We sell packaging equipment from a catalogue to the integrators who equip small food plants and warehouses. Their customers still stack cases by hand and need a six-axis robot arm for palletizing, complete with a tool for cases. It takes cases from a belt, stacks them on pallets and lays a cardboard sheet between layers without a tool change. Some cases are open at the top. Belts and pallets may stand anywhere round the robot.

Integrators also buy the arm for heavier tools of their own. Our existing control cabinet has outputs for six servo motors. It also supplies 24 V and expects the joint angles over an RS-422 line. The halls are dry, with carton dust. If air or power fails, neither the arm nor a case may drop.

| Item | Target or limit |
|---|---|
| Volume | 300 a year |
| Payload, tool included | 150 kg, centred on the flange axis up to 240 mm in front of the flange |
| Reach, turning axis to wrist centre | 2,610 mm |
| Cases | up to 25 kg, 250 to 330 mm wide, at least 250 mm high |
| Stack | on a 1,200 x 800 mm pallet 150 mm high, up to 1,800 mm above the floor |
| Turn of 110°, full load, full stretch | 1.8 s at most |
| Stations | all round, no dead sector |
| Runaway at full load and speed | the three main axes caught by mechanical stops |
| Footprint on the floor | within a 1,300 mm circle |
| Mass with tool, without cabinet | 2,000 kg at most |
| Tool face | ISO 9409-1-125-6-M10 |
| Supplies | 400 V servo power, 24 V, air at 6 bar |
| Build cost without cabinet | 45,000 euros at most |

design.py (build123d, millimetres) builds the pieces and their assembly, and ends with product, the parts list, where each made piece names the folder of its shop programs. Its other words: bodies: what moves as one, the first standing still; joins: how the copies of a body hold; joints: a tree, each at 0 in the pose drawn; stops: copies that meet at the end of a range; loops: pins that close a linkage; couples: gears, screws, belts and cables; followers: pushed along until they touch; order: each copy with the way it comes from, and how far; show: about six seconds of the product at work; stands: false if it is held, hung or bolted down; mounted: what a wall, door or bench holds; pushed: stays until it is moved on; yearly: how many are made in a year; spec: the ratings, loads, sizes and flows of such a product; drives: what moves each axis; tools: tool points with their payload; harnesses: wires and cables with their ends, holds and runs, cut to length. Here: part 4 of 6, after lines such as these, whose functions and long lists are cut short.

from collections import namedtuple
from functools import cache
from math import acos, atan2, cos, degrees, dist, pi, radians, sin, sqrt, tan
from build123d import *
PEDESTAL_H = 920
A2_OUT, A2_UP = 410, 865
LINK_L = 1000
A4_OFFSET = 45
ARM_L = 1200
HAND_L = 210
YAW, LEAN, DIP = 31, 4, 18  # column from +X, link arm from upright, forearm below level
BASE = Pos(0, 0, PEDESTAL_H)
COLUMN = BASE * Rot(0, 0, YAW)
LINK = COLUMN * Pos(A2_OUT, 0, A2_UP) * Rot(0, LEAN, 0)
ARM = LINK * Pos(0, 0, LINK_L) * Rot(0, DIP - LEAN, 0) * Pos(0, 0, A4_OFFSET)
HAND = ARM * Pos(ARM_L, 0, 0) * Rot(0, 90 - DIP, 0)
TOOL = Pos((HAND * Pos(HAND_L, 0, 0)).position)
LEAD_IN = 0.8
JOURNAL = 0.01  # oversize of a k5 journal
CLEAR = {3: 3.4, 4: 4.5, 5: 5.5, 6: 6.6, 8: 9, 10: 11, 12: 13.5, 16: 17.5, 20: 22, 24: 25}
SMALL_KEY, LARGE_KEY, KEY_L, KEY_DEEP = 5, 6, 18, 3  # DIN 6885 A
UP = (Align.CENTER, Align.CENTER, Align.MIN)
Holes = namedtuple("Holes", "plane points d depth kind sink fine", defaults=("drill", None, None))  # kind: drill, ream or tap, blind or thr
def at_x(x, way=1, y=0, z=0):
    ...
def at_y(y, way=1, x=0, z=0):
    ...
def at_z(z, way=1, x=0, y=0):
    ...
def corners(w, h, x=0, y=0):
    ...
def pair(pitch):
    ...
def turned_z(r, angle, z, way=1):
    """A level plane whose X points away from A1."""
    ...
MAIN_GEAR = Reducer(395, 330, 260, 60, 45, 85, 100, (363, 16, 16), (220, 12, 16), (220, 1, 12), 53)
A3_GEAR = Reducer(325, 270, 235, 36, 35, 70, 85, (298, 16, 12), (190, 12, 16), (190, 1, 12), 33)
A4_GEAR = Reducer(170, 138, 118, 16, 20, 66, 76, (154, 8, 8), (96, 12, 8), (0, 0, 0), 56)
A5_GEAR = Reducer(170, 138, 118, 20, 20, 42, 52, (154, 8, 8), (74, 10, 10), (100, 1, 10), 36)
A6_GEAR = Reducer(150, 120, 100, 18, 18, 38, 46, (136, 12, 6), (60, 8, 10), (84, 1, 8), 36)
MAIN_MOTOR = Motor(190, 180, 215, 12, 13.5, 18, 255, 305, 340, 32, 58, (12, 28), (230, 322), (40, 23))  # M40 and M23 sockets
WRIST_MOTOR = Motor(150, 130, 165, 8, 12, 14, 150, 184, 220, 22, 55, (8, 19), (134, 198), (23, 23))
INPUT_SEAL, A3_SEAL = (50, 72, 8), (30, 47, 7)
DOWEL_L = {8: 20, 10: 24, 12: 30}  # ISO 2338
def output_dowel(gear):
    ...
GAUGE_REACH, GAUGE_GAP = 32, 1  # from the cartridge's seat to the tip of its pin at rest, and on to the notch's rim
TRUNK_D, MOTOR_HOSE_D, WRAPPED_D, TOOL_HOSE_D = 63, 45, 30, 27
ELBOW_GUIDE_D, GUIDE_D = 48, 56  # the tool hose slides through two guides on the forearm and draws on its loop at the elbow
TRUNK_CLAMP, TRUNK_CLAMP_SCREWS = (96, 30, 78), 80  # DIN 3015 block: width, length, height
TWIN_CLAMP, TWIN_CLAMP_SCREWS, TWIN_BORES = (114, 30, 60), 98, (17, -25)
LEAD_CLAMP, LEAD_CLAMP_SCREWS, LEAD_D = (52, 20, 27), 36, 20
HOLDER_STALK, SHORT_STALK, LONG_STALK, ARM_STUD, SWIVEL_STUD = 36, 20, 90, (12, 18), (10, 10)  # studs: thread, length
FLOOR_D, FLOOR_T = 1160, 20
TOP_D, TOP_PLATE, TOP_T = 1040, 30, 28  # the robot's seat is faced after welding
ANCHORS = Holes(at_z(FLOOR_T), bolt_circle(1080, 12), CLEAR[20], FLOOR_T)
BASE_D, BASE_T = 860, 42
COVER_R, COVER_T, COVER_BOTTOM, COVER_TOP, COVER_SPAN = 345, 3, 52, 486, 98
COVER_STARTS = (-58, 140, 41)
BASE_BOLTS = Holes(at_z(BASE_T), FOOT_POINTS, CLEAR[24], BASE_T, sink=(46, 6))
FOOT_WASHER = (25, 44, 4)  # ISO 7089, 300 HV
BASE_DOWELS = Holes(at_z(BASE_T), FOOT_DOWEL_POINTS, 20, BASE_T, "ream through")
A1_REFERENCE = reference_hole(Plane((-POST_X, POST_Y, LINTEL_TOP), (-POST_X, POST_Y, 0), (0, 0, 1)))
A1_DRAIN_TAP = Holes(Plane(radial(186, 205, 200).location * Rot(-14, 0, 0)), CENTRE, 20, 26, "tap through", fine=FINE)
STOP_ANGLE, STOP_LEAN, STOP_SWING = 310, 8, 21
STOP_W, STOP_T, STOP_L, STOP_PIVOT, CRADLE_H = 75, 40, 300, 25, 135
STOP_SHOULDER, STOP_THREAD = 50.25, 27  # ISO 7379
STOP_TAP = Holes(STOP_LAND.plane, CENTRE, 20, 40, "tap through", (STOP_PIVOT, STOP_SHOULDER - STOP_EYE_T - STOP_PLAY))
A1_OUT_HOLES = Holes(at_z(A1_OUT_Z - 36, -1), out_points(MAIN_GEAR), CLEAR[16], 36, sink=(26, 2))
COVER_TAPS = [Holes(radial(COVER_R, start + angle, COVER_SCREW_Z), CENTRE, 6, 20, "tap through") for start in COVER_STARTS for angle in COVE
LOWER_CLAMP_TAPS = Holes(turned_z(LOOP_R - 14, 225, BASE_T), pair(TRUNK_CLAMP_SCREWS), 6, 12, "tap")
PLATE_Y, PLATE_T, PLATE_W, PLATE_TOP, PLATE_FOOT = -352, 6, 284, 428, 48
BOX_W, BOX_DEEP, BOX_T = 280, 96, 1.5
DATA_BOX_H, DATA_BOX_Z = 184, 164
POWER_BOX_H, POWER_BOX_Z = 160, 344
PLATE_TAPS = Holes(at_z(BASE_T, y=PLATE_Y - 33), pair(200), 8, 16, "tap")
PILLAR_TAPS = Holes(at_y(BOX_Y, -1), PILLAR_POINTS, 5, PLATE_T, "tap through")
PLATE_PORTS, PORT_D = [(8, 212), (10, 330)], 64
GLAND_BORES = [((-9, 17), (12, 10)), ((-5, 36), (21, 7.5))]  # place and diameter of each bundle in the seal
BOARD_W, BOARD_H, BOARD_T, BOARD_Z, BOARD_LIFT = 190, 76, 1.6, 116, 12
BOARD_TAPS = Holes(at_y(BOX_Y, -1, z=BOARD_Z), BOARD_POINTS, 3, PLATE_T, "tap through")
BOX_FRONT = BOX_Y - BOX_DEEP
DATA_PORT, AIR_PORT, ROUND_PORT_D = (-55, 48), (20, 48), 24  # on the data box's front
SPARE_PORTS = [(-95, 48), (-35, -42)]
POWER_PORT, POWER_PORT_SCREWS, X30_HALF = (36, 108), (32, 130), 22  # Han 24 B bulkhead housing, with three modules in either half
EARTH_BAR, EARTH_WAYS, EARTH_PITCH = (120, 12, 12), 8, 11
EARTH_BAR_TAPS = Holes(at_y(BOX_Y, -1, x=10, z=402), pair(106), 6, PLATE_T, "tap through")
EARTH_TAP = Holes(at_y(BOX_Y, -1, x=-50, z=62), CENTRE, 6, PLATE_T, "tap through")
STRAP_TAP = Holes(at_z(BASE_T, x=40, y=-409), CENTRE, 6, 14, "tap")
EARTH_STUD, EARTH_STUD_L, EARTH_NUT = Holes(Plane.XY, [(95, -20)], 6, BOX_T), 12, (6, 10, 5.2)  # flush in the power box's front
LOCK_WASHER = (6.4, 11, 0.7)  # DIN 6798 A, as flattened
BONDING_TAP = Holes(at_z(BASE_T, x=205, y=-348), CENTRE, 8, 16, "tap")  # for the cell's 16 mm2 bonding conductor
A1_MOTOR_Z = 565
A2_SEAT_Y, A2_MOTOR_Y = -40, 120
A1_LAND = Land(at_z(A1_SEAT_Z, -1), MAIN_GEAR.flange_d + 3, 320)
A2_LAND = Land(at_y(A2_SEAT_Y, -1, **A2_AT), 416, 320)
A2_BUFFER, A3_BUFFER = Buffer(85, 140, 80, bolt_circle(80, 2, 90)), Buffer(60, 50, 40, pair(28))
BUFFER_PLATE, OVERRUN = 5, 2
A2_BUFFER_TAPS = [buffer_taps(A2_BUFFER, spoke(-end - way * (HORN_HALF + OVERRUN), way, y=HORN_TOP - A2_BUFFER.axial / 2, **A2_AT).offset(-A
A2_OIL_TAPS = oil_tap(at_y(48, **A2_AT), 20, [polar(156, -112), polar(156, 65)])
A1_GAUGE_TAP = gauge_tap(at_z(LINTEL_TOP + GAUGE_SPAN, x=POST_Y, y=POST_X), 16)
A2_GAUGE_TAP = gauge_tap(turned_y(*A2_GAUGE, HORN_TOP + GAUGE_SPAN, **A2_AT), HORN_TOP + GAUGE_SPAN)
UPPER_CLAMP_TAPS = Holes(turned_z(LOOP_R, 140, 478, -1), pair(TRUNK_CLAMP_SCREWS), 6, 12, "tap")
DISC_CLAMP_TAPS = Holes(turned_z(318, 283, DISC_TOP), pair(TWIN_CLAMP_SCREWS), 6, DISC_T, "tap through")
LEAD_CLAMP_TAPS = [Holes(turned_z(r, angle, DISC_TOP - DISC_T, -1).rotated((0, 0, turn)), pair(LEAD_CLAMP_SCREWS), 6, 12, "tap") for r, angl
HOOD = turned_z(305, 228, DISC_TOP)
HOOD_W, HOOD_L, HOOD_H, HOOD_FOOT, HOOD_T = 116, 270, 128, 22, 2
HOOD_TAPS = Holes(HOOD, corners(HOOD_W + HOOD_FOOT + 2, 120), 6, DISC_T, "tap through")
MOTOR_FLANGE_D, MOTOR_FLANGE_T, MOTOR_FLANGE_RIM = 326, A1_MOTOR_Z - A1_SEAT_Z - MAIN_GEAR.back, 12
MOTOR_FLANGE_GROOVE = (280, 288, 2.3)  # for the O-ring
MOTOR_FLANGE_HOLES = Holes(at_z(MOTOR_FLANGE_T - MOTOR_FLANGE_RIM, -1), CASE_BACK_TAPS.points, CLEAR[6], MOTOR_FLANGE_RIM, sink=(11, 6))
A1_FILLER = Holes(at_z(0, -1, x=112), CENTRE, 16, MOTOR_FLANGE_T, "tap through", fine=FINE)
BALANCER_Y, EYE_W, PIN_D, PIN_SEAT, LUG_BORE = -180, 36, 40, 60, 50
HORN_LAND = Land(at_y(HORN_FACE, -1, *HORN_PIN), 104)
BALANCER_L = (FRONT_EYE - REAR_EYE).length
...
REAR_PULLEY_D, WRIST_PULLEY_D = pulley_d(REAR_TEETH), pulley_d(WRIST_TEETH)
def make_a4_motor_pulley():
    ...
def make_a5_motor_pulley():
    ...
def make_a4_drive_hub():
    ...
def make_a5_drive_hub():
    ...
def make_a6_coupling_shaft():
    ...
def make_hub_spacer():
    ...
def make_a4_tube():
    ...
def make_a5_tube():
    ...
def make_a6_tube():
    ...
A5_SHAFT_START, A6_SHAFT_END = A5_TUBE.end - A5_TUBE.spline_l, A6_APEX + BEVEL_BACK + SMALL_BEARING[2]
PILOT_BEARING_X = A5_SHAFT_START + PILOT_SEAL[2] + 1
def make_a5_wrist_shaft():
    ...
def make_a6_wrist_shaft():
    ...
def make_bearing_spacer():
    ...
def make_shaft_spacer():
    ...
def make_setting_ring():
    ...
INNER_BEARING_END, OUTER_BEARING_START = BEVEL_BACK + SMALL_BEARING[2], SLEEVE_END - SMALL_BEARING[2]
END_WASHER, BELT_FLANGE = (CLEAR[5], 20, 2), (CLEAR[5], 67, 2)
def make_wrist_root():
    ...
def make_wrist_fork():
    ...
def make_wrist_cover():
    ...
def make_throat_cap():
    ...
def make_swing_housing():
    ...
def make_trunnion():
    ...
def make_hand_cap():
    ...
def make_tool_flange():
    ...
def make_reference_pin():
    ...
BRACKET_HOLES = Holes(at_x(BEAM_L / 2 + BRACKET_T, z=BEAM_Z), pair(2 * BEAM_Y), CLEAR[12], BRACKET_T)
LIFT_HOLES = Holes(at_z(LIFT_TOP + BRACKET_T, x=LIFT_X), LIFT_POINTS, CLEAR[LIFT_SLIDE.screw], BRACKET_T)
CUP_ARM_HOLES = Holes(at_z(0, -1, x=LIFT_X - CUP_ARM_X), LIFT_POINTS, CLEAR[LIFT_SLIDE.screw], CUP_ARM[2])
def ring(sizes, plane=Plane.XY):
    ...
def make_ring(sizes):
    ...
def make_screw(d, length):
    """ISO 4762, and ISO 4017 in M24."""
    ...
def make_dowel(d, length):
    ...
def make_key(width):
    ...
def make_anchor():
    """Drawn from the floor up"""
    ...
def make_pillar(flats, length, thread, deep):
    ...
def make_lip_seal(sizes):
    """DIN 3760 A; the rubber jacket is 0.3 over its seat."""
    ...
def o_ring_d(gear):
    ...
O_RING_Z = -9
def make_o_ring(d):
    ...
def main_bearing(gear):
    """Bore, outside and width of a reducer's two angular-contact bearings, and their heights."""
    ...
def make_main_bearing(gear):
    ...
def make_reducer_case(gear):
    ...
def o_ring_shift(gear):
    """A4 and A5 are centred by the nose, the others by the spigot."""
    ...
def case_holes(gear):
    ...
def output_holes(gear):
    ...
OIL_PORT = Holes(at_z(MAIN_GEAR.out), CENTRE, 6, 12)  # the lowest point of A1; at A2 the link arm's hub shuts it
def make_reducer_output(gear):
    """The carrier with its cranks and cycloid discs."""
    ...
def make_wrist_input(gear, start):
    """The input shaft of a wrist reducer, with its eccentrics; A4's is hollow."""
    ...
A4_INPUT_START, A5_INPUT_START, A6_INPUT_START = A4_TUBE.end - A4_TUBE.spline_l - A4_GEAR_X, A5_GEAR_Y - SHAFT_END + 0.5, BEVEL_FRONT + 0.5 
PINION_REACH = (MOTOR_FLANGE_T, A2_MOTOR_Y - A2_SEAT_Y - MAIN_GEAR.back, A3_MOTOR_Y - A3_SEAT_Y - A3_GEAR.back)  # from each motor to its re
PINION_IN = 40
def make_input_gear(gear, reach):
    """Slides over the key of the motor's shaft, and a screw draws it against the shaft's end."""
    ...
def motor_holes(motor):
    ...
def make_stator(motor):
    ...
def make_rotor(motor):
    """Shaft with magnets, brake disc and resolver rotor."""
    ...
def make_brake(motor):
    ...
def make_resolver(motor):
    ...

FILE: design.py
@cache
def make_bevel_gear(bore_d):
    """Mitre gear with its apex at the origin; the Zerol teeth are drawn straight"""
    r, m = BEVEL_MODULE * BEVEL_TEETH / 2, BEVEL_MODULE
    toe, back = 1 - BEVEL_FACE / (r * sqrt(2)), BEVEL_BACK - BEVEL_SHIM[2]
    on_cone = lambda up, f=1: ((r + up / sqrt(2)) * f, (r - up / sqrt(2)) * f)
    flank = [(-1.25 * m, 0.42 * m), (0, 0.84 * m), (1.15 * m, 1.42 * m)]
    with BuildPart() as gear:
        spin([(bore_d / 2, BEVEL_FRONT), (bore_d / 2 + 3.5, BEVEL_FRONT), on_cone(-1.6 * m, toe), on_cone(m, toe), on_cone(m), on_cone(-2.6 * m), (bore_d / 2 + 7, on_cone(-2.6 * m)[1]),
              (bore_d / 2 + 7, back - 2), (bore_d / 2 + 4.5, back), (bore_d / 2, back)])
        with BuildPart(mode=Mode.PRIVATE) as gap:
            loft([Face(Wire.make_polygon([(on_cone(up, f)[0], half * f, on_cone(up, f)[1]) for up, half in flank + [(up, -half) for up, half in flank[::-1]]])) for f in (toe - 0.01, 1.01)], ruled=True)
        with PolarLocations(0, BEVEL_TEETH):
            add(gap.part, mode=Mode.SUBTRACT)
        keyway(bore_d, LARGE_KEY if bore_d > 15 else SMALL_KEY, BEVEL_FRONT, BEVEL_BACK)
    return gear.part


def belt_line(teeth, centres, outward, roller_x):
    r = pulley_d(teeth) / 2 + outward
    with BuildSketch() as line:
        if roller_x:
            Polygon((0, 0), (centres, 0), (roller_x, ROLLER_UP), align=None)
            offset(amount=r)
        else:
            with Locations((centres / 2, 0)):
                SlotCenterToCenter(centres, 2 * r)
    return line.sketch


def make_belt(teeth, centres, roller_x=None):
    """A toothed belt round two like pulleys, one at the origin and one along +X; only its back is drawn"""
    with BuildPart() as belt:
        pad(belt_line(teeth, centres, BELT_T, roller_x), at_z(0.5), BELT_W)
        pad(belt_line(teeth, centres, 0, roller_x), at_z(0.5), BELT_W, mode=Mode.SUBTRACT)
    return belt.part


ROLLER_Z = WRIST_BELT_Y - FORK_HALF
TENSIONER_H = ROLLER_Z + PULLEY_W + 2
TENSIONER_HOLE = Holes(at_z(TENSIONER_H), TENSIONER_TAPS[0].points, CLEAR[8], TENSIONER_H, sink=(13.5, 9))


def make_tensioner_eccentric():
    with BuildPart() as eccentric:
        spin(stepped(0, [(ROLLER_BORE + 5, ROLLER_Z - 0.1), (ROLLER_BORE, ROLLER_Z + PULLEY_W + 0.1), (ROLLER_BORE + 5, TENSIONER_H)]))
        drill(TENSIONER_HOLE)
        hexagon(at_z(TENSIONER_H - 8, x=9), 8, 8, Mode.SUBTRACT)
    return eccentric.part


def make_tensioner_roller():
    with BuildPart() as roller:
        ring((ROLLER_BORE + 0.06, WRIST_PULLEY_D, PULLEY_W))
        belt_grooves(WRIST_TEETH, 0)
    return roller.part


def make_clamp_collar():
    with BuildPart() as collar:
        ring((15 + JOURNAL, 34, 13))
        block(at_z(0, x=12), 12, 1.2, 13, mode=Mode.SUBTRACT)
    return collar.part


def buffer_holes(buffer):
    return Holes(at_z(buffer.height), buffer.screws, CLEAR[8], buffer.height, sink=(14.5, buffer.height - BUFFER_PLATE))


def make_block_buffer(buffer):
    with BuildPart() as part:
        block(Plane.XY, buffer.radial, buffer.axial, buffer.height, 4)
        chamfer(part.edges().group_by(Axis.Z)[-1], 2)
        drill(buffer_holes(buffer))
    return part.part


def make_buffer(d, height, thread, length):
    with BuildPart() as buffer:
        spin([(0, -length), (thread / 2, -length), (thread / 2, 0), (d / 2, 0), (d / 2, height, d / 10), (0, height)])
    return buffer.part


OIL_PLUG, WINDOW_PLUG = (16, 12, 21, 8), (24, 14, 29, 12)  # DIN 908: thread, length, collar, key


def make_screw_plug(thread, length, collar, key):
    with BuildPart() as plug:
        spin(stepped(-length, [(thread, 0), (collar, 4)], edge=1))
        hexagon(at_z(-3), key, 7, Mode.SUBTRACT)
    return plug.part


def make_gauge_cartridge():
    """Its spring holds the pin back; the pin is drawn as one piece with the body"""
    with BuildPart() as cartridge:
        spin(stepped(-GAUGE_REACH, [(4, -24), (9, -12), (12, 9), (16, 22)], edge=1, noses=(1.7, 0)))
        hexagon(Plane.XY, 17, 7)
    return cartridge.part


def make_cap_plug(d, deep):
    with BuildPart() as plug:
        r, barb = d / 2, 0.6
        spin([(0, 1.5), (r - 1.5, 1.5), (r - 1.5, -deep - 2), (r - 0.5, -deep - 2), (r + barb, -deep - 0.3), (r + barb, -deep), (r, -deep), (r, 0), (r + 7, 0), (r + 6, 3), (0, 4)])
    return plug.part


def eye(x):
    rod(at_y(-EYE_W / 2, x=x), 84, EYE_W)
    rod(at_y(-EYE_W / 2, x=x), PIN_D, EYE_W, Mode.SUBTRACT)


def make_balancer_barrel():
    with BuildPart() as barrel:
        spin([(0, BORE_START - 12), (BARREL_D / 2, BORE_START - 12, 16), (BARREL_D / 2, BORE_END + 12), (44, BORE_END + 12), (42, BARREL_L), (0, BARREL_L)], at_x(0))
        block(at_x(22), EYE_W, 70, 42)
        eye(0)
        block(at_z(30, x=432), 56, 70, ACCUMULATOR_UP + 4, 8)  # oil passage to the accumulator
        block(at_y(-40, -1, x=470), 56, 56, 36, 6)
        rod(at_x(BORE_START), BARREL_BORE, BORE_END - BORE_START, Mode.SUBTRACT)
        rod(at_x(BORE_END), ROD_D + 0.08, BARREL_L - BORE_END, Mode.SUBTRACT)
    return barrel.part


def make_balancer_rod():
    with BuildPart() as piston_rod:
        rod(at_x(-PISTON_BACK), BARREL_BORE - 0.1, PISTON_L)
        rod(at_x(-PISTON_BACK), ROD_D, PISTON_BACK - 30)
        eye(0)
    return piston_rod.part


def make_accumulator():
    with BuildPart() as accumulator:
        r = ACCUMULATOR_D / 2
        spin([(0, 104), (16, 104), (16, 118), (r, 118, 72), (r, 384, 66), (22, 384), (22, 404), (0, 404)], at_x(0, z=ACCUMULATOR_UP))
        spin([(0, 126), (r - 8, 126, 64), (r - 8, 376, 58), (8, 376), (8, 404), (0, 404)], at_x(0, z=ACCUMULATOR_UP), Mode.SUBTRACT)
    return accumulator.part


def make_accumulator_guard():
    with BuildPart() as guard:
        low, top, block_top = BARREL_D / 2, ACCUMULATOR_UP + ACCUMULATOR_D / 2 + 9, ACCUMULATOR_UP + 34
        pad(outline([(88, low), (88, top, 64), (446, top, 50), (446, block_top), (441, block_top), (441, top - 5, 45), (93, top - 5, 59), (93, low)]), at_y(20, -1), 40)
    return guard.part


def make_pressure_gauge():
    with BuildPart() as gauge:
        spin([(0, 0), (10, 0), (10, 10), (31.5, 10, 5), (31.5, 40, 2), (28, 40), (28, 37), (0, 37)])
    return gauge.part


def clamp_holes(sizes, pitch):
    return Holes(at_z(sizes[2]), pair(pitch), CLEAR[6], sizes[2], sink=(11, sizes[2] - 50) if sizes[2] > 50 else None)


@cache
def make_clamp(sizes, pitch, bores):
    with BuildPart() as clamp:
        Box(*sizes, align=UP)
        fillet(clamp.edges().filter_by(Axis.Z), 6)
        for x, d in bores:
            rod(at_y(-sizes[1] / 2, 1, x, sizes[2] / 2), d, sizes[1], Mode.SUBTRACT)
        drill(clamp_holes(sizes, pitch))
    return clamp.part


def holder_eye(d, stalk=HOLDER_STALK):
    return Pos(0, 0, stalk + d / 2)


@cache
def make_hose_holder(d, thread, length, stalk=HOLDER_STALK):
    with BuildPart() as holder:
        rod(at_z(-length), thread, length)
        rod(Plane.XY, 14, stalk - 2)
        hexagon(Plane.XY, 19, 9)
        spin([(d / 2, -12, 4), (d / 2 + 9, -12, 4), (d / 2 + 9, 12, 4), (d / 2, 12, 4)], at_y(0, z=stalk + d / 2))
    return holder.part


def swivel_joint(gap):
    """The face between rotor and stator; a rib keeps them together."""
    r = SWIVEL_ROTOR_D / 2 + gap
    return [(r, 5 - gap), (r + 2, 5 - gap), (r + 2, 9 + gap), (r, 9 + gap), (r, FLANGE_HEAD + gap)]


def make_swivel_rotor():
    """Its slip rings, air groove and seals are left out"""
    with BuildPart() as rotor:
        spin([(FLANGE_D / 2 + 0.5, 0), (SWIVEL_ROTOR_D / 2, 0), *swivel_joint(0), (FLANGE_D / 2 + 0.5, FLANGE_HEAD)])
        drill(SWIVEL_TAPS)
    return rotor.part


def make_swivel_stator():
    with BuildPart() as stator:
        r, seat = SWIVEL_D / 2, NOSE_D / 2
        spin([(r, 1, 1), (SWIVEL_ROTOR_D / 2 + SWIVEL_GAP, 1), *swivel_joint(SWIVEL_GAP), (seat, FLANGE_HEAD + SWIVEL_GAP), (seat, SWIVEL_H - LEAD_IN), (seat + LEAD_IN, SWIVEL_H), (r, SWIVEL_H, 1)])
        block(SWIVEL_FACE.offset(-SWIVEL_BLOCK[2]), *SWIVEL_BLOCK, 3)
        rod(SWIVEL_HOLDER_TAP.plane.offset(-10), 20, 10)
        drill(SWIVEL_HOLDER_TAP, *SET_SCREW_TAPS)
    return stator.part


def make_set_screw():
    d, length, key = SET_SCREW
    with BuildPart() as screw:
        spin(stepped(-length, [(d, 0)], edge=0.6))
        hexagon(at_z(0, -1), key, 3, Mode.SUBTRACT)
    return screw.part


POWER_SOCKET_TAPS = Holes(at_z(0, -1), corners(*POWER_PORT_SCREWS), 4, 10)


def make_power_connector():
    """Bulkhead housing with the cabinet cable's hood on it."""
    with BuildPart() as connector:
        block(Plane.XY, 46, 140, 28, 4)
        block(at_z(28), 43, 120, 72, 8)
        block(at_z(-12), POWER_PORT[0] - 2, POWER_PORT[1] - 4, 12, 3)
        rod(at_y(-60, -1, z=72), 38, 24)
        for y in (-66, 66):
            block(at_z(14, y=y), 56, 12, 34, 3)  # locking levers
        drill(POWER_SOCKET_TAPS)
    return connector.part


def make_bulkhead(elbow=False):
    """M23 panel socket, or the air inlet with its elbow."""
    with BuildPart() as socket:
        spin(stepped(-14, [(ROUND_PORT_D, 0), (26, 30)], edge=1))
        hexagon(Plane.XY, 32, 6)
        if elbow:
            rod(at_x(0, z=19), 18, 70)
    return socket.part


GLAND_THREAD, GLAND_NUT = (63, 14), (70, 7)


def make_gland(bores):
    """Drawn as one piece with its slit seal"""
    d, length = GLAND_THREAD
    with BuildPart() as gland:
        spin(stepped(-length, [(d, 0), (PORT_D + 10, 4)], edge=1))
        for x, size in bores:
            rod(at_z(-length, x=x), size, length + 4, Mode.SUBTRACT)
    return gland.part


EARTH_BAR_HOLES = Holes(at_z(EARTH_BAR[2]), EARTH_BAR_TAPS.points, CLEAR[6], EARTH_BAR[2])
EARTH_TERMINALS = Holes(at_z(EARTH_BAR[2]), [((k - (EARTH_WAYS - 1) / 2) * EARTH_PITCH, 0) for k in range(EARTH_WAYS)], 5.5, 10)


def make_earth_bar():
    with BuildPart() as bar:
        block(Plane.XY, *EARTH_BAR)
        drill(EARTH_BAR_HOLES, EARTH_TERMINALS)
        for x, _ in EARTH_TERMINALS.points:
            rod(at_y(EARTH_BAR[1] / 2, x=x, z=7), 7, 5)  # terminal screws
    return bar.part


def make_earth_stud():
    with BuildPart() as part:
        r = EARTH_STUD.d / 2
        spin([(0, 0), (r, 0), (r, EARTH_STUD_L - 0.6), (r - 0.6, EARTH_STUD_L), (0, EARTH_STUD_L)])
    return part.part


UNION_L = 30


def make_drain_union():
    with BuildPart() as union:
        spin(stepped(-UNION_L, [(A1_DRAIN_TAP.d, 12), (24, 28)], [(OIL_PORT.d, 24), (0, 28)], edge=1))
        hexagon(Plane.XY, 27, 8)
    return union.part


def make_stop_screw():
    """ISO 7379; z = 0 is its shoulder."""
    with BuildPart() as screw:
        spin(stepped(-STOP_THREAD, [(STOP_TAP.d, 0), (STOP_PIVOT - 0.05, STOP_SHOULDER), (36, STOP_SHOULDER + 16)]))
        hexagon(at_z(STOP_SHOULDER + 6), 12, 10, Mode.SUBTRACT)
    return screw.part


def make_circlip():
    with BuildPart() as clip:
        ring(CIRCLIP)
        block(at_z(0, x=CIRCLIP[1] / 2), 14, 4, CIRCLIP[2], mode=Mode.SUBTRACT)
    return clip.part


def make_bulkhead_nut(thread=ROUND_PORT_D, flats=30, height=5):
    with BuildPart() as nut:
        hexagon(Plane.XY, flats, height)
        rod(Plane.XY, thread, height, Mode.SUBTRACT)
    return nut.part


def slide_taps(slide):
    return Holes(at_z(0, -1), corners(*slide.back_screws), slide.screw, 16), Holes(at_z(slide.length + slide.yoke), corners(*slide.yoke_screws), slide.screw, slide.yoke - 1)


def slide_bores(slide):
    for x, _ in pair(slide.rods):
        rod(at_z(-60, x=x), slide.rod_d + 0.06, slide.length + 60, Mode.SUBTRACT)
    rod(at_z(20), slide.bore, slide.stroke + 20, Mode.SUBTRACT)
    rod(at_z(20), PISTON_ROD * slide.bore + 0.06, slide.length, Mode.SUBTRACT)
    drill(slide_taps(slide)[0])


def make_clamp_cylinder(slide=CLAMP_SLIDE):
    with BuildPart() as body:
        block(Plane.XY, slide.width, slide.thick, slide.length, 5)
        for x, _ in pair(slide.rods):
            rod(at_z(-60, x=x), slide.rod_d + 18, 60)
        slide_bores(slide)
        with Locations(*corners(2 * SWITCH_X, slide.thick - SWITCH[1])):
            Box(*SWITCH[:2], slide.length, align=UP, mode=Mode.SUBTRACT)
        drill(*CLAMP_PORTS)
    return body.part


def make_lift_cylinder(slide=LIFT_SLIDE):
    with BuildPart() as body:
        rod(Plane.XY, LIFT_BARREL_D, slide.length)
        block(Plane.XY, LIFT_CAP[0], slide.thick, LIFT_CAP[1], 3)
        block(at_z(slide.length - LIFT_HEAD), slide.width, slide.thick, LIFT_HEAD, 5)
        # Band with the switch's slot
        rod(at_z(SWITCH_BACK + 6), LIFT_BARREL_D + 2, 14)
        block(at_z(SWITCH_BACK + 6, y=LIFT_BAND / 2), 11, LIFT_BAND, 14)
        block(at_z(SWITCH_BACK + 6, y=LIFT_BAND - SWITCH[1] / 2), *SWITCH[:2], 14, mode=Mode.SUBTRACT)
        slide_bores(slide)
    return body.part


@cache
def make_slide_yoke(slide):
    with BuildPart() as yoke:
        block(at_z(slide.length + 1), slide.width, slide.thick, slide.yoke - 1, 5)
        for x, _ in pair(slide.rods):
            start = -slide.tail - slide.out if slide.tail else slide.length - LIFT_HEAD - slide.stroke
            rod(at_z(start, x=x), slide.rod_d, slide.length + 1 - start)
        rod(at_z(20), slide.bore - 0.1, 20)
        rod(at_z(20), PISTON_ROD * slide.bore, slide.length - 19)
        drill(slide_taps(slide)[1])
    return yoke.part


def make_port_fitting(d):
    """A swivel fitting with an 8 mm inlet at its side and a 4 mm pilot port at its end."""
    with BuildPart() as fitting:
        spin(stepped(-AIR_THREAD[1], [(AIR_THREAD[0], 0), (d, 34), (10, FITTING_L)]))
        hexagon(Plane.XY, d + 2, 7)
        rod(at_x(0, -1, z=FITTING_INLET.origin.Z), 14, -FITTING_INLET.origin.X)
    return fitting.part


def make_cylinder_switch():
    with BuildPart() as switch:
        Box(*SWITCH, align=(Align.CENTER, Align.MAX, Align.MIN))
    return switch.part


VALVE_TAPS = Holes(at_z(0, -1), corners(*VALVES_SCREWS), 8, 16)


def make_valve_terminal():
    with BuildPart() as valves:
        block(Plane.XY, *VALVES, 6)
        chamfer(valves.edges().group_by(Axis.Z)[-1], 3)
        block(at_y(VALVES[1] / 2, x=-62, z=VALVES[2] / 2), 44, 70, 40, 4)
        drill(VALVE_TAPS)
    return valves.part


def make_ejector():
    with BuildPart() as ejector:
        block(Plane.XY, *EJECTOR, 6)
        chamfer(ejector.edges().group_by(Axis.Z)[-1], 3)
        drill(EJECTOR_HOLES)
    return ejector.part


def make_suction_cup():
    with BuildPart() as cup:
        spin([(2.5, -CUP_STEM), (6, -CUP_STEM), (6, 0), (12, 0), (12, 8), (23, 14), (25, 18), (22, 18), (9, 12), (2.5, 12)])
    return cup.part


def make_bar_cap():
    with BuildPart() as cap:
        block(Plane.XY, BAR_W, BAR_H, BAR_CAP_T, BAR_CORNER)
        chamfer(cap.edges().group_by(Axis.Z)[-1], 1)
        block(at_z(-12), BAR_W - 2 * BAR_WALL + 0.1, BAR_H - 2 * BAR_WALL + 0.1, 12, 3)
        chamfer(cap.edges().group_by(Axis.Z)[0], 1)
        block(at_z(-12), BAR_W - 2 * BAR_WALL - 4, BAR_H - 2 * BAR_WALL - 4, 12, 2, Mode.SUBTRACT)
    return cap.part


# ================================================================ Places
def way(frame, x, y, z):
    return (frame * Pos(x, y, z)).position - frame.position


def point(frame, x=0, y=0, z=0):
    return (frame * Pos(x, y, z)).position


def on(frame, places):
    return [frame * place for place in places]


A1_REDUCER, A2_REDUCER, A3_REDUCER = COLUMN * A1_LAND.plane.location, COLUMN * A2_LAND.plane.location, ARM * A3_LAND.plane.location
A1_OUTPUT, A2_OUTPUT, A3_OUTPUT = BASE * A1_LAND.plane.location, LINK * at_y(A2_SEAT_Y, -1).location, LINK * at_y(A3_SEAT_Y, -1, z=LINK_L).location
A4_REDUCER, A5_REDUCER, A6_REDUCER = ARM * at_x(A4_GEAR_X).location, ARM * at_y(A5_GEAR_Y, -1, x=ARM_L).location, HAND * at_x(A6_GEAR_X).location
FLANGE = TOOL * at_z(0, -1).location
A5_OUTPUT, A6_OUTPUT = HAND * at_y(A5_GEAR_Y, -1).location, FLANGE * Pos(0, 0, A6_GEAR_X - HAND_L)
MAIN_MOTORS = [COLUMN * turned_z(0, 90, A1_MOTOR_Z, -1).location, COLUMN * Plane((A2_OUT, A2_MOTOR_Y, A2_UP), (0, 0, -1), (0, -1, 0)).location, ARM * Plane((0, A3_MOTOR_Y, -A4_OFFSET), (-1, 0, 0), (0, -1, 0)).location]
WRIST_MOTORS = [ARM * at_x(MOTOR_FACE, z=plane.origin.Z).location for plane in WRIST_MOTOR_PLANES]
SHAFTS = ARM * at_x(0).location
HALF_TOOTH = Rot(0, 0, 180 / BEVEL_TEETH)
CARTRIDGES = [ARM * at_y(0, x=A5_APEX).location, ARM * at_y(0, -1, x=A6_APEX).location, HAND * at_y(0, -1).location]
CROSS_SHAFTS = [place * HALF_TOOTH for place in CARTRIDGES]
WRIST_PULLEYS = [*CROSS_SHAFTS, ARM * at_y(0, x=ARM_L).location]
A6_INPUT_BEVEL = HAND * at_x(0).location
SMALL_BEVELS = [*CROSS_SHAFTS, A6_INPUT_BEVEL, ARM * at_x(A6_APEX).location]
SHAFT_ENDS = [*(place * at_z(BEVEL_FRONT, -1).location for place in SMALL_BEVELS[:4]), SHAFTS * Pos(0, 0, A6_SHAFT_END), *(place * Pos(0, 0, SHAFT_END) for place in WRIST_PULLEYS)]
MOTOR_PULLEY_ENDS = [place * Pos(0, 0, WRIST_MOTOR.shaft_l + 0.5) for place in WRIST_MOTORS[:2]]
HAND_CAP_AT = HAND * NOSE_LAND.plane.location
EXTENSION_AT, ROOT_AT = ARM * at_x(ARM_FRONT).location, ARM * at_x(EXTENSION_END).location
TENSIONERS = [ARM * taps.plane.location for taps in TENSIONER_TAPS]
LIDS = [ARM * taps.plane.location for taps in LID_TAPS]
DATA_BOX, POWER_BOX = (BASE * at_y(BOX_FRONT, -1, z=z).location for z in (DATA_BOX_Z, POWER_BOX_Z))
BOARD = BASE * BOARD_TAPS.plane.offset(BOARD_LIFT).location
BULKHEADS = [DATA_BOX * Pos(*DATA_PORT), POWER_BOX * SIGNAL_SIDE.location, DATA_BOX * Pos(*AIR_PORT)]
BLANKS = [DATA_BOX * Pos(*port) for port in SPARE_PORTS]
POWER_CONNECTOR = POWER_BOX * POWER_SIDE.location

BOX_EARTH = POWER_BOX * at_z(-BOX_T, -1, *EARTH_STUD.points[0]).location
TRUNK_CLAMPS = [BASE * LOWER_CLAMP_TAPS.plane.location, COLUMN * UPPER_CLAMP_TAPS.plane.location]
TWIN_CLAMPS = [COLUMN * DISC_CLAMP_TAPS.plane.location, LINK * FOOT_CLAMP_TAPS.plane.location, LINK * HEAD_CLAMP_TAPS.plane.location]
LEAD_CLAMPS = [COLUMN * taps.plane.location for taps in LEAD_CLAMP_TAPS]
BALANCER_PIN_AT, LUG_PIN_AT = COLUMN * HORN_LAND.plane.location, LINK * LUG_CAP_LAND.plane.location
STOP_AT, DRAIN_AT, EARTH_BAR_AT = (BASE * holes.plane.location for holes in (STOP_TAP, A1_DRAIN_TAP, EARTH_BAR_TAPS))
GLANDS = [BASE * PILLAR_TAPS.plane.location * Pos(*port) for port in PLATE_PORTS]
A2_BUFFERS, A3_BUFFERS = [COLUMN * taps.plane.location for taps in A2_BUFFER_TAPS], [LINK * taps.plane.location for taps in A3_BUFFER_TAPS]
RIBS = [TOOL * Pos(x, 0, RIB_TOP) for x in (-RIB_X, RIB_X)]
FIXED_JAW, MOVING_JAW = TOOL * at_y(FIXED_JAW_Y, -1).location, TOOL * at_y(MOVING_JAW_Y + JAW_T, -1).location
VALVES_AT = FIXED_JAW * Pos(0, VALVES_Z, JAW_T)
SIDES = [TOOL, TOOL * Rot(0, 0, 180)]
BEAMS = [side * Pos(0, -BEAM_Y, BEAM_Z) for side in SIDES]
LIFTS = [side * Pos(LIFT_X, 0, 0) * turned_z(0, 90, LIFT_TOP, -1).location for side in SIDES]
CLAMP_AT = TOOL * CLAMP_CYLINDER.location
CLAMP_FITTINGS = on(CLAMP_AT, spots(CLAMP_PORTS))
JAW_SWITCHES = [CLAMP_AT * Pos(side * SWITCH_X, -CLAMP_SLIDE.thick / 2, SWITCH_BACK + stroke) * Rot(0, 0, 180) for side, stroke in ((1, CLAMP_SLIDE.stroke), (-1, 0))]
LIFT_SWITCHES = [lift * Pos(0, LIFT_BAND, SWITCH_BACK) for lift in LIFTS]
CUP_ARMS = [side * Pos(CUP_ARM_X, 0, LIFT_BOTTOM - CUP_ARM[2]) for side in SIDES]
CUP_BARS = [side * Pos(BAR_X, 0, LIFT_BOTTOM) * Rot(0, 0, 90) for side in SIDES]
BAR_CAPS = [bar * at_x(end * BAR_L / 2, end, z=BAR_H / 2).location for bar in CUP_BARS for end in (1, -1)]
EJECTORS = [TOOL * Pos(side * EJECTOR_X, EJECTOR_Y, LIFT_BOTTOM) for side in (1, -1)]
MOTOR_HOLDER = ARM * ARM_HOLDER_TAPS[0].plane.location
HOSE_GUIDES = [ARM * ARM_HOLDER_TAPS[1].plane.location * Rot(0, 0, -116), ROOT_AT * ROOT_HOLDER_TAP.plane.location]
SWIVEL_AT = TOOL * Rot(0, 0, YAW)
TOOL_HOLDER = SWIVEL_AT * SWIVEL_HOLDER_TAP.plane.location * Rot(0, 0, 90)
GAUGES = [*on(COLUMN, heads([A1_GAUGE_TAP, A2_GAUGE_TAP])), *on(LINK, heads(A3_GAUGE_TAP)), *on(ARM, heads([A4_GAUGE_TAP, A5_GAUGE_TAP])), *on(HAND_CAP_AT, heads(A6_GAUGE_TAP))]
REFERENCE_PINS = [frame * heads(hole)[0] for frame, hole in ((BASE, A1_REFERENCE), (LINK, A2_REFERENCE), (ARM, A3_REFERENCE), (HAND, A5_REFERENCE))]
OIL_PLUGS = [*on(MAIN_MOTORS[0], heads(A1_FILLER)), *on(COLUMN, heads(A2_OIL_TAPS)), *on(ARM, heads([*FORK_OIL_TAPS, *A3_OIL_TAPS])), *on(HAND, heads(SWING_OIL_TAPS))]


def each(frames, places):
    return [frame * place for frame in frames for place in places]


# Screws: thread, length, and where each head bears. Those of the reducers are class 12.9, the others 8.8; the earth screws are secured by serrated washers, the others by thread locker.
SCREWS = {
    "Foot bolt": (24, 70, on(BASE, heads(BASE_BOLTS, FOOT_WASHER[2]))),
    "A1 output screw": (16, 60, on(BASE, heads(A1_OUT_HOLES))),
    "A1 case screw": (16, 70, on(A1_REDUCER, heads(case_holes(MAIN_GEAR)))),
    "A2 case screw": (16, 70, on(A2_REDUCER, heads(case_holes(MAIN_GEAR)))),
    "A2 output screw": (16, 110, on(LINK, heads(A2_OUT_HOLES, LINK_WASHER[2]))),
    "A3 output screw": (16, 110, on(LINK, heads(A3_OUT_HOLES, LINK_WASHER[2]))),
    "A3 case screw": (12, 60, on(A3_REDUCER, heads(case_holes(A3_GEAR)))),
    "Main motor screw": (12, 35, each(MAIN_MOTORS, heads(motor_holes(MAIN_MOTOR)))),
    **{f"A{k} draw screw": (12, length, [place * Pos(0, 0, reach + PINION_IN)]) for k, length, place, reach in zip((1, 2, 3), (35, 100, 150), MAIN_MOTORS, PINION_REACH)},
    "Wrist motor screw": (8, 35, each(WRIST_MOTORS, heads(motor_holes(WRIST_MOTOR), MOTOR_WASHER[2]))),
    "Pulley screw": (8, 20, each(MOTOR_PULLEY_ENDS, [Pos(0, 0, PULLEY_WASHER[2])])),
    "Base cover screw": (6, 12, on(BASE, spots(COVER_TAPS, COVER_T))),
    "Box plate screw": (8, 16, on(BASE, spots(PLATE_TAPS, PLATE_T))),
    "Box screw": (5, 10, on(BASE, spots(PILLAR_TAPS, BOX_DEEP))),
    "Board screw": (3, 6, on(BASE, spots(BOARD_TAPS, BOARD_LIFT + BOARD_T))),
    "Connector screw": (4, 10, on(POWER_CONNECTOR, spots(POWER_SOCKET_TAPS, BOX_T))),
    "Trunk clamp screw": (6, 60, each(TRUNK_CLAMPS, heads(clamp_holes(TRUNK_CLAMP, TRUNK_CLAMP_SCREWS)))),
    "Twin clamp screw": (6, 60, each(TWIN_CLAMPS, heads(clamp_holes(TWIN_CLAMP, TWIN_CLAMP_SCREWS)))),
    "Lead clamp screw": (6, 35, each(LEAD_CLAMPS, heads(clamp_holes(LEAD_CLAMP, LEAD_CLAMP_SCREWS)))),
    "Buffer screw": (8, 20, each(A2_BUFFERS, heads(buffer_holes(A2_BUFFER))) + each(A3_BUFFERS, heads(buffer_holes(A3_BUFFER)))),
    "Motor flange screw": (6, 16, on(MAIN_MOTORS[0], heads(MOTOR_FLANGE_HOLES))),
    "Hood screw": (6, 12, on(COLUMN, spots(HOOD_TAPS, HOOD_T))),
    "Pin screw": (10, 20, on(BALANCER_PIN_AT, spots(PIN_TAP, 4))),
    "Lug pin screw": (8, 25, on(LUG_PIN_AT, heads(LUG_PIN_HOLES))),
    "Retainer screw": (5, 12, on(ARM, spots(RETAINER_TAPS, RETAINER[2]))),
    "Tensioner screw": (8, 40, each(TENSIONERS, heads(TENSIONER_HOLE))),
    "Earth screw": (6, 10, on(BASE, spots([EARTH_TAP, STRAP_TAP], LOCK_WASHER[2]))),
    "Earth bar screw": (6, 20, on(EARTH_BAR_AT, heads(EARTH_BAR_HOLES, LOCK_WASHER[2]))),
    "Bonding screw": (8, 12, on(BASE, spots(BONDING_TAP))),
    "Motor plate screw": (10, 50, on(ARM, heads(MOTOR_PLATE_HOLES))),
    "Counterweight screw": (16, 70, on(ARM, heads(WEIGHT_HOLES))),
    "Extension screw": (12, 120, on(EXTENSION_AT, heads(EXTENSION_HOLES))),
    "Wrist root screw": (10, 70, on(ROOT_AT, heads(ROOT_HOLES))),
    "A4 case screw": (8, 35, on(A4_REDUCER, heads(case_holes(A4_GEAR)))),
    "A4 output screw": (8, 110, on(A4_REDUCER, heads(output_holes(A4_GEAR)))),
    "A5 case screw": (8, 35, on(A5_REDUCER, heads(case_holes(A5_GEAR)))),
    "A5 output screw": (10, 40, on(HAND, heads(A5_OUT_HOLES, HAND_WASHER[2]))),
    "A6 case screw": (6, 30, on(A6_REDUCER, heads(case_holes(A6_GEAR)))),
    "Flange screw": (10, 35, on(FLANGE, heads(FLANGE_HOLES))),
    "Sleeve screw": (5, 16, each(CARTRIDGES, heads(SLEEVE_HOLES))),
    "Shaft end screw": (5, 16, each(SHAFT_ENDS, [Pos(0, 0, END_WASHER[2])])),
    "Throat cap screw": (5, 16, on(ARM * THROAT_LAND.plane.location, heads(THROAT_CAP_HOLES))),
    "Trunnion screw": (6, 25, on(CARTRIDGES[2], spots(TRUNNION_HOLES._replace(plane=at_z(SWING_HALF + TRUNNION_HOLES.depth))))),
    "Hand cap screw": (5, 30, on(HAND_CAP_AT, heads(HAND_CAP_HOLES))),
    "Wrist cover screw": (5, 16, on(ARM, spots(LID_TAPS, LID_SEATS.depth - LID_SEATS.sink[1]))),
    "Adapter screw": (10, 20, on(TOOL, heads(ADAPTER_HOLES))),
    "Swivel screw": (5, 30, on(TOOL, heads(SWIVEL_HOLES))),
    "Beam screw": (8, 65, each(BEAMS, heads(BEAM_HOLES, SLOT_WASHER[2]))),
    "Fixed jaw screw": (8, 60, on(BEAMS[0], heads(BEAM_SIDE_HOLES, SLOT_WASHER[2]))),
    "Valve screw": (8, 20, on(VALVES_AT, spots(VALVE_TAPS, JAW_T))),
    "Clamp cylinder screw": (8, 20, on(CLAMP_AT, spots(slide_taps(CLAMP_SLIDE)[0], JAW_T))),
    "Moving jaw screw": (8, 20, on(CLAMP_AT, spots(slide_taps(CLAMP_SLIDE)[1], CLAMP_SLIDE.out + JAW_T))),
    "Rib screw": (8, 30, each(RIBS, spots(RIB_EDGE_TAPS, JAW_T))),
    "Rib beam screw": (8, 70, each(BEAMS, heads(BEAM_RIB_HOLES, SLOT_WASHER[2]))),
    "Bracket screw": (12, 30, each(SIDES, heads(BRACKET_HOLES))),
    "Lift cylinder screw": (LIFT_SLIDE.screw, 16, each(SIDES, heads(LIFT_HOLES))),
    "Cup arm screw": (LIFT_SLIDE.screw, 20, each(CUP_ARMS, heads(CUP_ARM_HOLES))),
    "Cup bar screw": (8, 65, each(CUP_BARS, heads(BAR_HOLES, SLOT_WASHER[2]))),
    "Ejector screw": (6, 60, each(EJECTORS, heads(EJECTOR_HOLES))),
}


def screws(name):
    d, length, places = SCREWS[name]
    return placed(places, make_screw(d, length))


def placed(places, part):
    return [place * part for place in places]


def main_bearings(frame, gear):
    return placed([frame * Pos(0, 0, z) for z in main_bearing(gear)[1]], make_main_bearing(gear))


def o_ring(frame, gear):
    return frame * Pos(0, 0, O_RING_Z + o_ring_shift(gear)) * make_o_ring(o_ring_d(gear))


def keys(frames, seats):
    return [frame * key_plane(seat).location * make_key(seat.width) for frame in frames for seat in seats]


def dowels(frame, *patterns):
    """Each stands on the floor of its reamed hole."""
    return [place * make_dowel(holes.d, DOWEL_L[holes.d]) for holes in patterns for place in on(frame, spots(holes, -holes.depth))]


def along_arm(*places):
    return [SHAFTS * Pos(0, 0, x) for x in places]


HUB_BEARINGS, SHAFT_BEARINGS = along_arm(BULKHEAD_X, BULKHEAD_X + HUB_SPREAD), along_arm(NECK_BEARING_X, NECK_BEARING_X + NECK_SPREAD)
PULLEY_BEARING_AT, TUBE_BEARING_AT, COUPLING_BEARING_AT, PILOT_BEARING_AT = along_arm(PULLEY_BEARING_X, A4_TUBE.start + STUB, A5_TUBE.start + STUB, PILOT_BEARING_X)
SMALL_BEARINGS = [*each(CARTRIDGES, [Pos(0, 0, BEVEL_BACK), Pos(0, 0, OUTER_BEARING_START)]), SHAFTS * Pos(0, 0, A6_APEX + BEVEL_BACK)]
TRUNNION_BEARING_AT, INPUT_BEARING_AT = CARTRIDGES[2] * Pos(0, 0, FORK_HALF - TRUNNION_BEARING[2]), HAND * at_x(INPUT_BEARING_X).location

if __name__ == "__main__":
    assembly = Compound(children=[
        Pos(0, 0, 0) * make_floor_plate(),  # Floor plate-1
        Pos(0, 0, FLOOR_T) * Rot(0, 0, 90) * make_pedestal_tube(),  # Pedestal tube-1
        Pos(0, 0, PEDESTAL_H - TOP_T) * make_top_plate(),  # Top plate-1
        *placed(spots(ANCHORS), make_anchor()),  # Anchor
        *placed(on(BASE, spots(BASE_DOWELS, -BASE_T - 25)), make_dowel(20, 60)),  # Foot dowel
        BASE * make_base_frame(),  # Base frame-1
        *placed([BASE * Pos(0, 0, COVER_BOTTOM) * Rot(0, 0, start) for start in COVER_STARTS], make_base_cover()),  # Base cover
        BASE * make_box_plate(),  # Box plate-1
        GLANDS[0] * make_gland(GLAND_BORES[0]),  # Data gland-1
        GLANDS[1] * make_gland(GLAND_BORES[1]),  # Power gland-1
        *placed(each(GLANDS, [Pos(0, 0, -PLATE_T - GLAND_NUT[1])]), make_bulkhead_nut(GLAND_THREAD[0], *GLAND_NUT)),  # Gland nut
        BASE * PILLAR_TAPS.plane.location * make_box_gasket(),  # Box gasket-1
        EARTH_BAR_AT * make_earth_bar(),  # Earth bar-1
        *placed(on(BASE, spots([EARTH_TAP, STRAP_TAP])) + on(EARTH_BAR_AT, heads(EARTH_BAR_HOLES)) + [BOX_EARTH], make_ring(LOCK_WASHER)),  # Lock washer
        BOX_EARTH * Pos(0, 0, -BOX_T) * make_earth_stud(),  # Earth stud-1
        BOX_EARTH * Pos(0, 0, LOCK_WASHER[2]) * make_bulkhead_nut(*EARTH_NUT),  # Earth nut-1
        STOP_AT * Rot(0, 0, -STOP_SWING) * make_stop_bar(),  # Stop bar-1
        BASE * heads(STOP_TAP)[0] * make_stop_screw(),  # Stop screw-1
        DRAIN_AT * make_drain_union(),  # Drain union-1
        DATA_BOX * make_data_box(),  # Data box-1
        POWER_BOX * make_power_box(),  # Power box-1
        *placed(on(BASE, spots(PILLAR_TAPS)), make_pillar(10, BOX_DEEP - BOX_T, 5, 12)),  # Box pillar
        *placed(on(BASE, spots(BOARD_TAPS)), make_pillar(5.5, BOARD_LIFT, 3, 7)),  # Board pillar
        BOARD * make_resolver_board(),  # Resolver board-1
        POWER_CONNECTOR * make_power_connector(),  # Motor connector-1
        *placed(BULKHEADS[:2], make_bulkhead()),  # Panel socket
        BULKHEADS[2] * make_bulkhead(elbow=True),  # Air inlet-1
        *placed(BLANKS, make_screw_plug(*WINDOW_PLUG)),  # Blanking plug
        *placed(each(BULKHEADS + BLANKS, [Pos(0, 0, -BOX_T - 5)]), make_bulkhead_nut()),  # Panel nut
        *placed(TRUNK_CLAMPS, make_clamp(TRUNK_CLAMP, TRUNK_CLAMP_SCREWS, ((0, TRUNK_D),))),  # Trunk clamp
        *placed(TWIN_CLAMPS, make_clamp(TWIN_CLAMP, TWIN_CLAMP_SCREWS, tuple(zip(TWIN_BORES, (MOTOR_HOSE_D, TOOL_HOSE_D))))),  # Twin clamp
        *placed(LEAD_CLAMPS, make_clamp(LEAD_CLAMP, LEAD_CLAMP_SCREWS, ((0, LEAD_D),))),  # Lead clamp
        MOTOR_HOLDER * make_hose_holder(WRAPPED_D, *ARM_STUD, SHORT_STALK),  # Motor hose holder-1
        HOSE_GUIDES[0] * make_hose_holder(ELBOW_GUIDE_D, *ARM_STUD, LONG_STALK),  # Elbow hose guide-1
        HOSE_GUIDES[1] * make_hose_holder(GUIDE_D, *ARM_STUD),  # Hose guide-1
        TOOL_HOLDER * make_hose_holder(TOOL_HOSE_D, *SWIVEL_STUD),  # Tool hose holder-1

        COLUMN * make_column(),  # Column-1
        COLUMN * HOOD.location * make_cable_hood(),  # Cable hood-1
        LINK * make_link_arm(),  # Link arm-1
        ARM * make_arm_housing(),  # Arm housing-1
        ARM * ARM_PLUG_SEAT.plane.location * make_cap_plug(ARM_PLUG_SEAT.d, 19),  # Arm plug-1
        ARM * make_motor_plate(),  # Motor plate-1
        ARM * make_counterweight(),  # Counterweight-1
        EXTENSION_AT * make_arm_extension(),  # Arm extension-1
        ROOT_AT * make_wrist_root(),  # Wrist root-1
        ARM * make_wrist_fork(),  # Wrist fork-1
        *placed(LIDS, make_wrist_cover()),  # Wrist cover
        *placed(each(LIDS, [Pos(A5_APEX - ARM_L, 0, LID_H)]), make_cap_plug(LID_PLUG_SEAT.d, LID_WALL)),  # Cover plug
        ARM * THROAT_LAND.plane.location * make_throat_cap(),  # Throat cap-1
        HAND * make_swing_housing(),  # Swing housing-1
        CARTRIDGES[2] * make_trunnion(),  # Trunnion-1
        HAND_CAP_AT * make_hand_cap(),  # Hand cap-1
        FLANGE * make_tool_flange(),  # Tool flange-1

        *placed([A1_REDUCER, A2_REDUCER], make_reducer_case(MAIN_GEAR)),  # Main reducer case
        *placed([A1_OUTPUT, A2_OUTPUT], make_reducer_output(MAIN_GEAR)),  # Main reducer output
        *main_bearings(A1_REDUCER, MAIN_GEAR) + main_bearings(A2_REDUCER, MAIN_GEAR),  # Main reducer bearing
        *[o_ring(A1_REDUCER, MAIN_GEAR), o_ring(A2_REDUCER, MAIN_GEAR)],  # Main reducer O ring
        MAIN_MOTORS[0] * make_a1_motor_flange(),  # A1 motor flange-1
        MAIN_MOTORS[0] * Pos(0, 0, MOTOR_FLANGE_T - MOTOR_FLANGE_GROOVE[2] / 2) * make_o_ring(MOTOR_FLANGE_GROOVE[0]),  # Motor flange O ring-1
        MAIN_MOTORS[0] * make_input_gear(MAIN_GEAR, PINION_REACH[0]),  # A1 input gear-1
        MAIN_MOTORS[1] * make_input_gear(MAIN_GEAR, PINION_REACH[1]),  # A2 input gear-1
        MAIN_MOTORS[2] * make_input_gear(A3_GEAR, PINION_REACH[2]),  # A3 input gear-1

        *placed(each(MAIN_MOTORS[:2], [Pos(0, 0, 17) * Rot(180, 0, 0)]), make_lip_seal(INPUT_SEAL)),  # Input seal
        ARM * at_y(A3_CHAMBER_Y + 1, **A3_AT).location * make_lip_seal(A3_SEAL),  # A3 input seal-1
        A3_REDUCER * make_reducer_case(A3_GEAR),  # A3 reducer case-1
        A3_OUTPUT * make_reducer_output(A3_GEAR),  # A3 reducer output-1
        *main_bearings(A3_REDUCER, A3_GEAR),  # A3 reducer bearing
        o_ring(A3_REDUCER, A3_GEAR),  # A3 reducer O ring-1
        A4_REDUCER * make_reducer_case(A4_GEAR),  # A4 reducer case-1
        A4_REDUCER * make_reducer_output(A4_GEAR),  # A4 reducer output-1
        A4_REDUCER * make_wrist_input(A4_GEAR, A4_INPUT_START),  # A4 reducer input-1
        *main_bearings(A4_REDUCER, A4_GEAR),  # A4 reducer bearing
        o_ring(A4_REDUCER, A4_GEAR),  # A4 reducer O ring-1
        A5_REDUCER * make_reducer_case(A5_GEAR),  # A5 reducer case-1
        A5_OUTPUT * make_reducer_output(A5_GEAR),  # A5 reducer output-1
        A5_REDUCER * make_wrist_input(A5_GEAR, A5_INPUT_START),  # A5 reducer input-1
        *main_bearings(A5_REDUCER, A5_GEAR),  # A5 reducer bearing
        o_ring(A5_REDUCER, A5_GEAR),  # A5 reducer O ring-1
        A6_REDUCER * make_reducer_case(A6_GEAR),  # A6 reducer case-1
        A6_OUTPUT * make_reducer_output(A6_GEAR),  # A6 reducer output-1
        A6_REDUCER * make_wrist_input(A6_GEAR, A6_INPUT_START),  # A6 reducer input-1
        *main_bearings(A6_REDUCER, A6_GEAR),  # A6 reducer bearing
        o_ring(A6_REDUCER, A6_GEAR),  # A6 reducer O ring-1
        ROOT_AT * Pos(0, 0, ROOT_L - A4_SEAL[2] - 1) * make_lip_seal(A4_SEAL),  # A4 seal-1
        HAND * at_x(NOSE_X + HAND_CAP_T - A6_SEAL[2] - 1).location * make_lip_seal(A6_SEAL),  # A6 seal-1
        *dowels(A1_OUTPUT, output_dowel(MAIN_GEAR)) + dowels(A2_OUTPUT, output_dowel(MAIN_GEAR)) + dowels(A3_OUTPUT, output_dowel(A3_GEAR)) + dowels(ARM, ARM_REAR_DOWELS),  # Dowel
        *dowels(ARM, ARM_FRONT_DOWEL) + dowels(EXTENSION_AT, EXTENSION_DOWELS[1]),  # Arm dowel
        *dowels(A5_OUTPUT, output_dowel(A5_GEAR)),  # A5 dowel
        *dowels(A6_OUTPUT, output_dowel(A6_GEAR)),  # A6 dowel
        *placed(on(FLANGE, spots(FLANGE_DOWEL, -10)), make_dowel(FLANGE_DOWEL.d, 20)),  # Tool dowel

        *placed(MAIN_MOTORS, make_stator(MAIN_MOTOR)),  # Main stator
        *placed(MAIN_MOTORS, make_rotor(MAIN_MOTOR)),  # Main rotor
        *placed(MAIN_MOTORS, make_brake(MAIN_MOTOR)),  # Main brake
        *placed(MAIN_MOTORS, make_resolver(MAIN_MOTOR)),  # Main resolver
        *placed(WRIST_MOTORS, make_stator(WRIST_MOTOR)),  # Wrist stator
        *placed(WRIST_MOTORS, make_rotor(WRIST_MOTOR)),  # Wrist rotor
        *placed(WRIST_MOTORS, make_brake(WRIST_MOTOR)),  # Wrist brake
        *placed(WRIST_MOTORS, make_resolver(WRIST_MOTOR)),  # Wrist resolver

        BALANCER_PIN_AT * make_balancer_pin(),  # Balancer pin-1
        *placed(on(BALANCER_PIN_AT, spots(PIN_TAP)), make_pin_cap()),  # Pin cap
        LUG_PIN_AT * make_lug_pin(),  # Lug pin-1
        LUG_PIN_AT * Pos(0, 0, LUG_GROOVE[1]) * make_circlip(),  # Circlip-1
        BALANCER * make_balancer_barrel(),  # Balancer barrel-1
        BALANCER * Pos(BALANCER_L, 0, 0) * make_balancer_rod(),  # Balancer rod-1
        BALANCER * make_accumulator(),  # Accumulator-1
        BALANCER * make_accumulator_guard(),  # Accumulator guard-1
        BALANCER * at_y(-76, -1, x=470).location * make_pressure_gauge(),  # Pressure gauge-1
        *placed(A2_BUFFERS, make_block_buffer(A2_BUFFER)),  # A2 buffer
        *placed(A3_BUFFERS, make_block_buffer(A3_BUFFER)),  # A3 buffer
        *placed(on(ARM, spots(A5_PAD_TAPS)), make_buffer(PAD_D, PAD_H, *PAD_STUD)),  # Wrist buffer
        *placed(OIL_PLUGS, make_screw_plug(*OIL_PLUG)),  # Oil plug
        *placed(on(ARM, spots([A4_WINDOW, A5_WINDOW])), make_screw_plug(*WINDOW_PLUG)),  # Window plug
        *placed(GAUGES, make_gauge_cartridge()),  # Gauge cartridge
        *placed(REFERENCE_PINS, make_reference_pin()),  # Reference pin

        ARM * at_x(0, z=MOTOR_PITCH).location * make_a4_motor_pulley(),  # A4 motor pulley-1
        ARM * at_x(0, z=-MOTOR_PITCH).location * make_a5_motor_pulley(),  # A5 motor pulley-1
        *placed(MOTOR_PULLEY_ENDS, make_ring(PULLEY_WASHER)),  # Pulley washer
        *placed([ARM * at_x(A4_BELT_X).location * Rot(0, 0, 90), ARM * at_x(A5_BELT_X).location * Rot(0, 0, -90)], make_belt(REAR_TEETH, MOTOR_PITCH)),  # Rear belt
        ARM * BULKHEAD_LAND.plane.location * make_bearing_retainer(),  # Bearing retainer-1
        SHAFTS * make_a4_drive_hub(),  # A4 drive hub-1
        SHAFTS * make_a5_drive_hub(),  # A5 drive hub-1
        SHAFTS * make_a6_coupling_shaft(),  # A6 coupling shaft-1
        SHAFTS * make_a4_tube(),  # A4 tube-1
        SHAFTS * make_a5_tube(),  # A5 tube-1
        SHAFTS * make_a6_tube(),  # A6 tube-1
        SHAFTS * make_a5_wrist_shaft(),  # A5 wrist shaft-1
        SHAFTS * make_a6_wrist_shaft(),  # A6 wrist shaft-1
        SHAFTS * make_bearing_spacer(),  # Bearing spacer-1
        SHAFTS * make_hub_spacer(),  # Hub spacer-1
        SHAFTS * make_shaft_spacer(),  # Shaft spacer-1
        SHAFTS * make_setting_ring(),  # Setting ring-1
        ARM * at_x(NECK_BEARING_X - 1, -1).location * make_lip_seal(NECK_SEAL),  # Neck seal-1
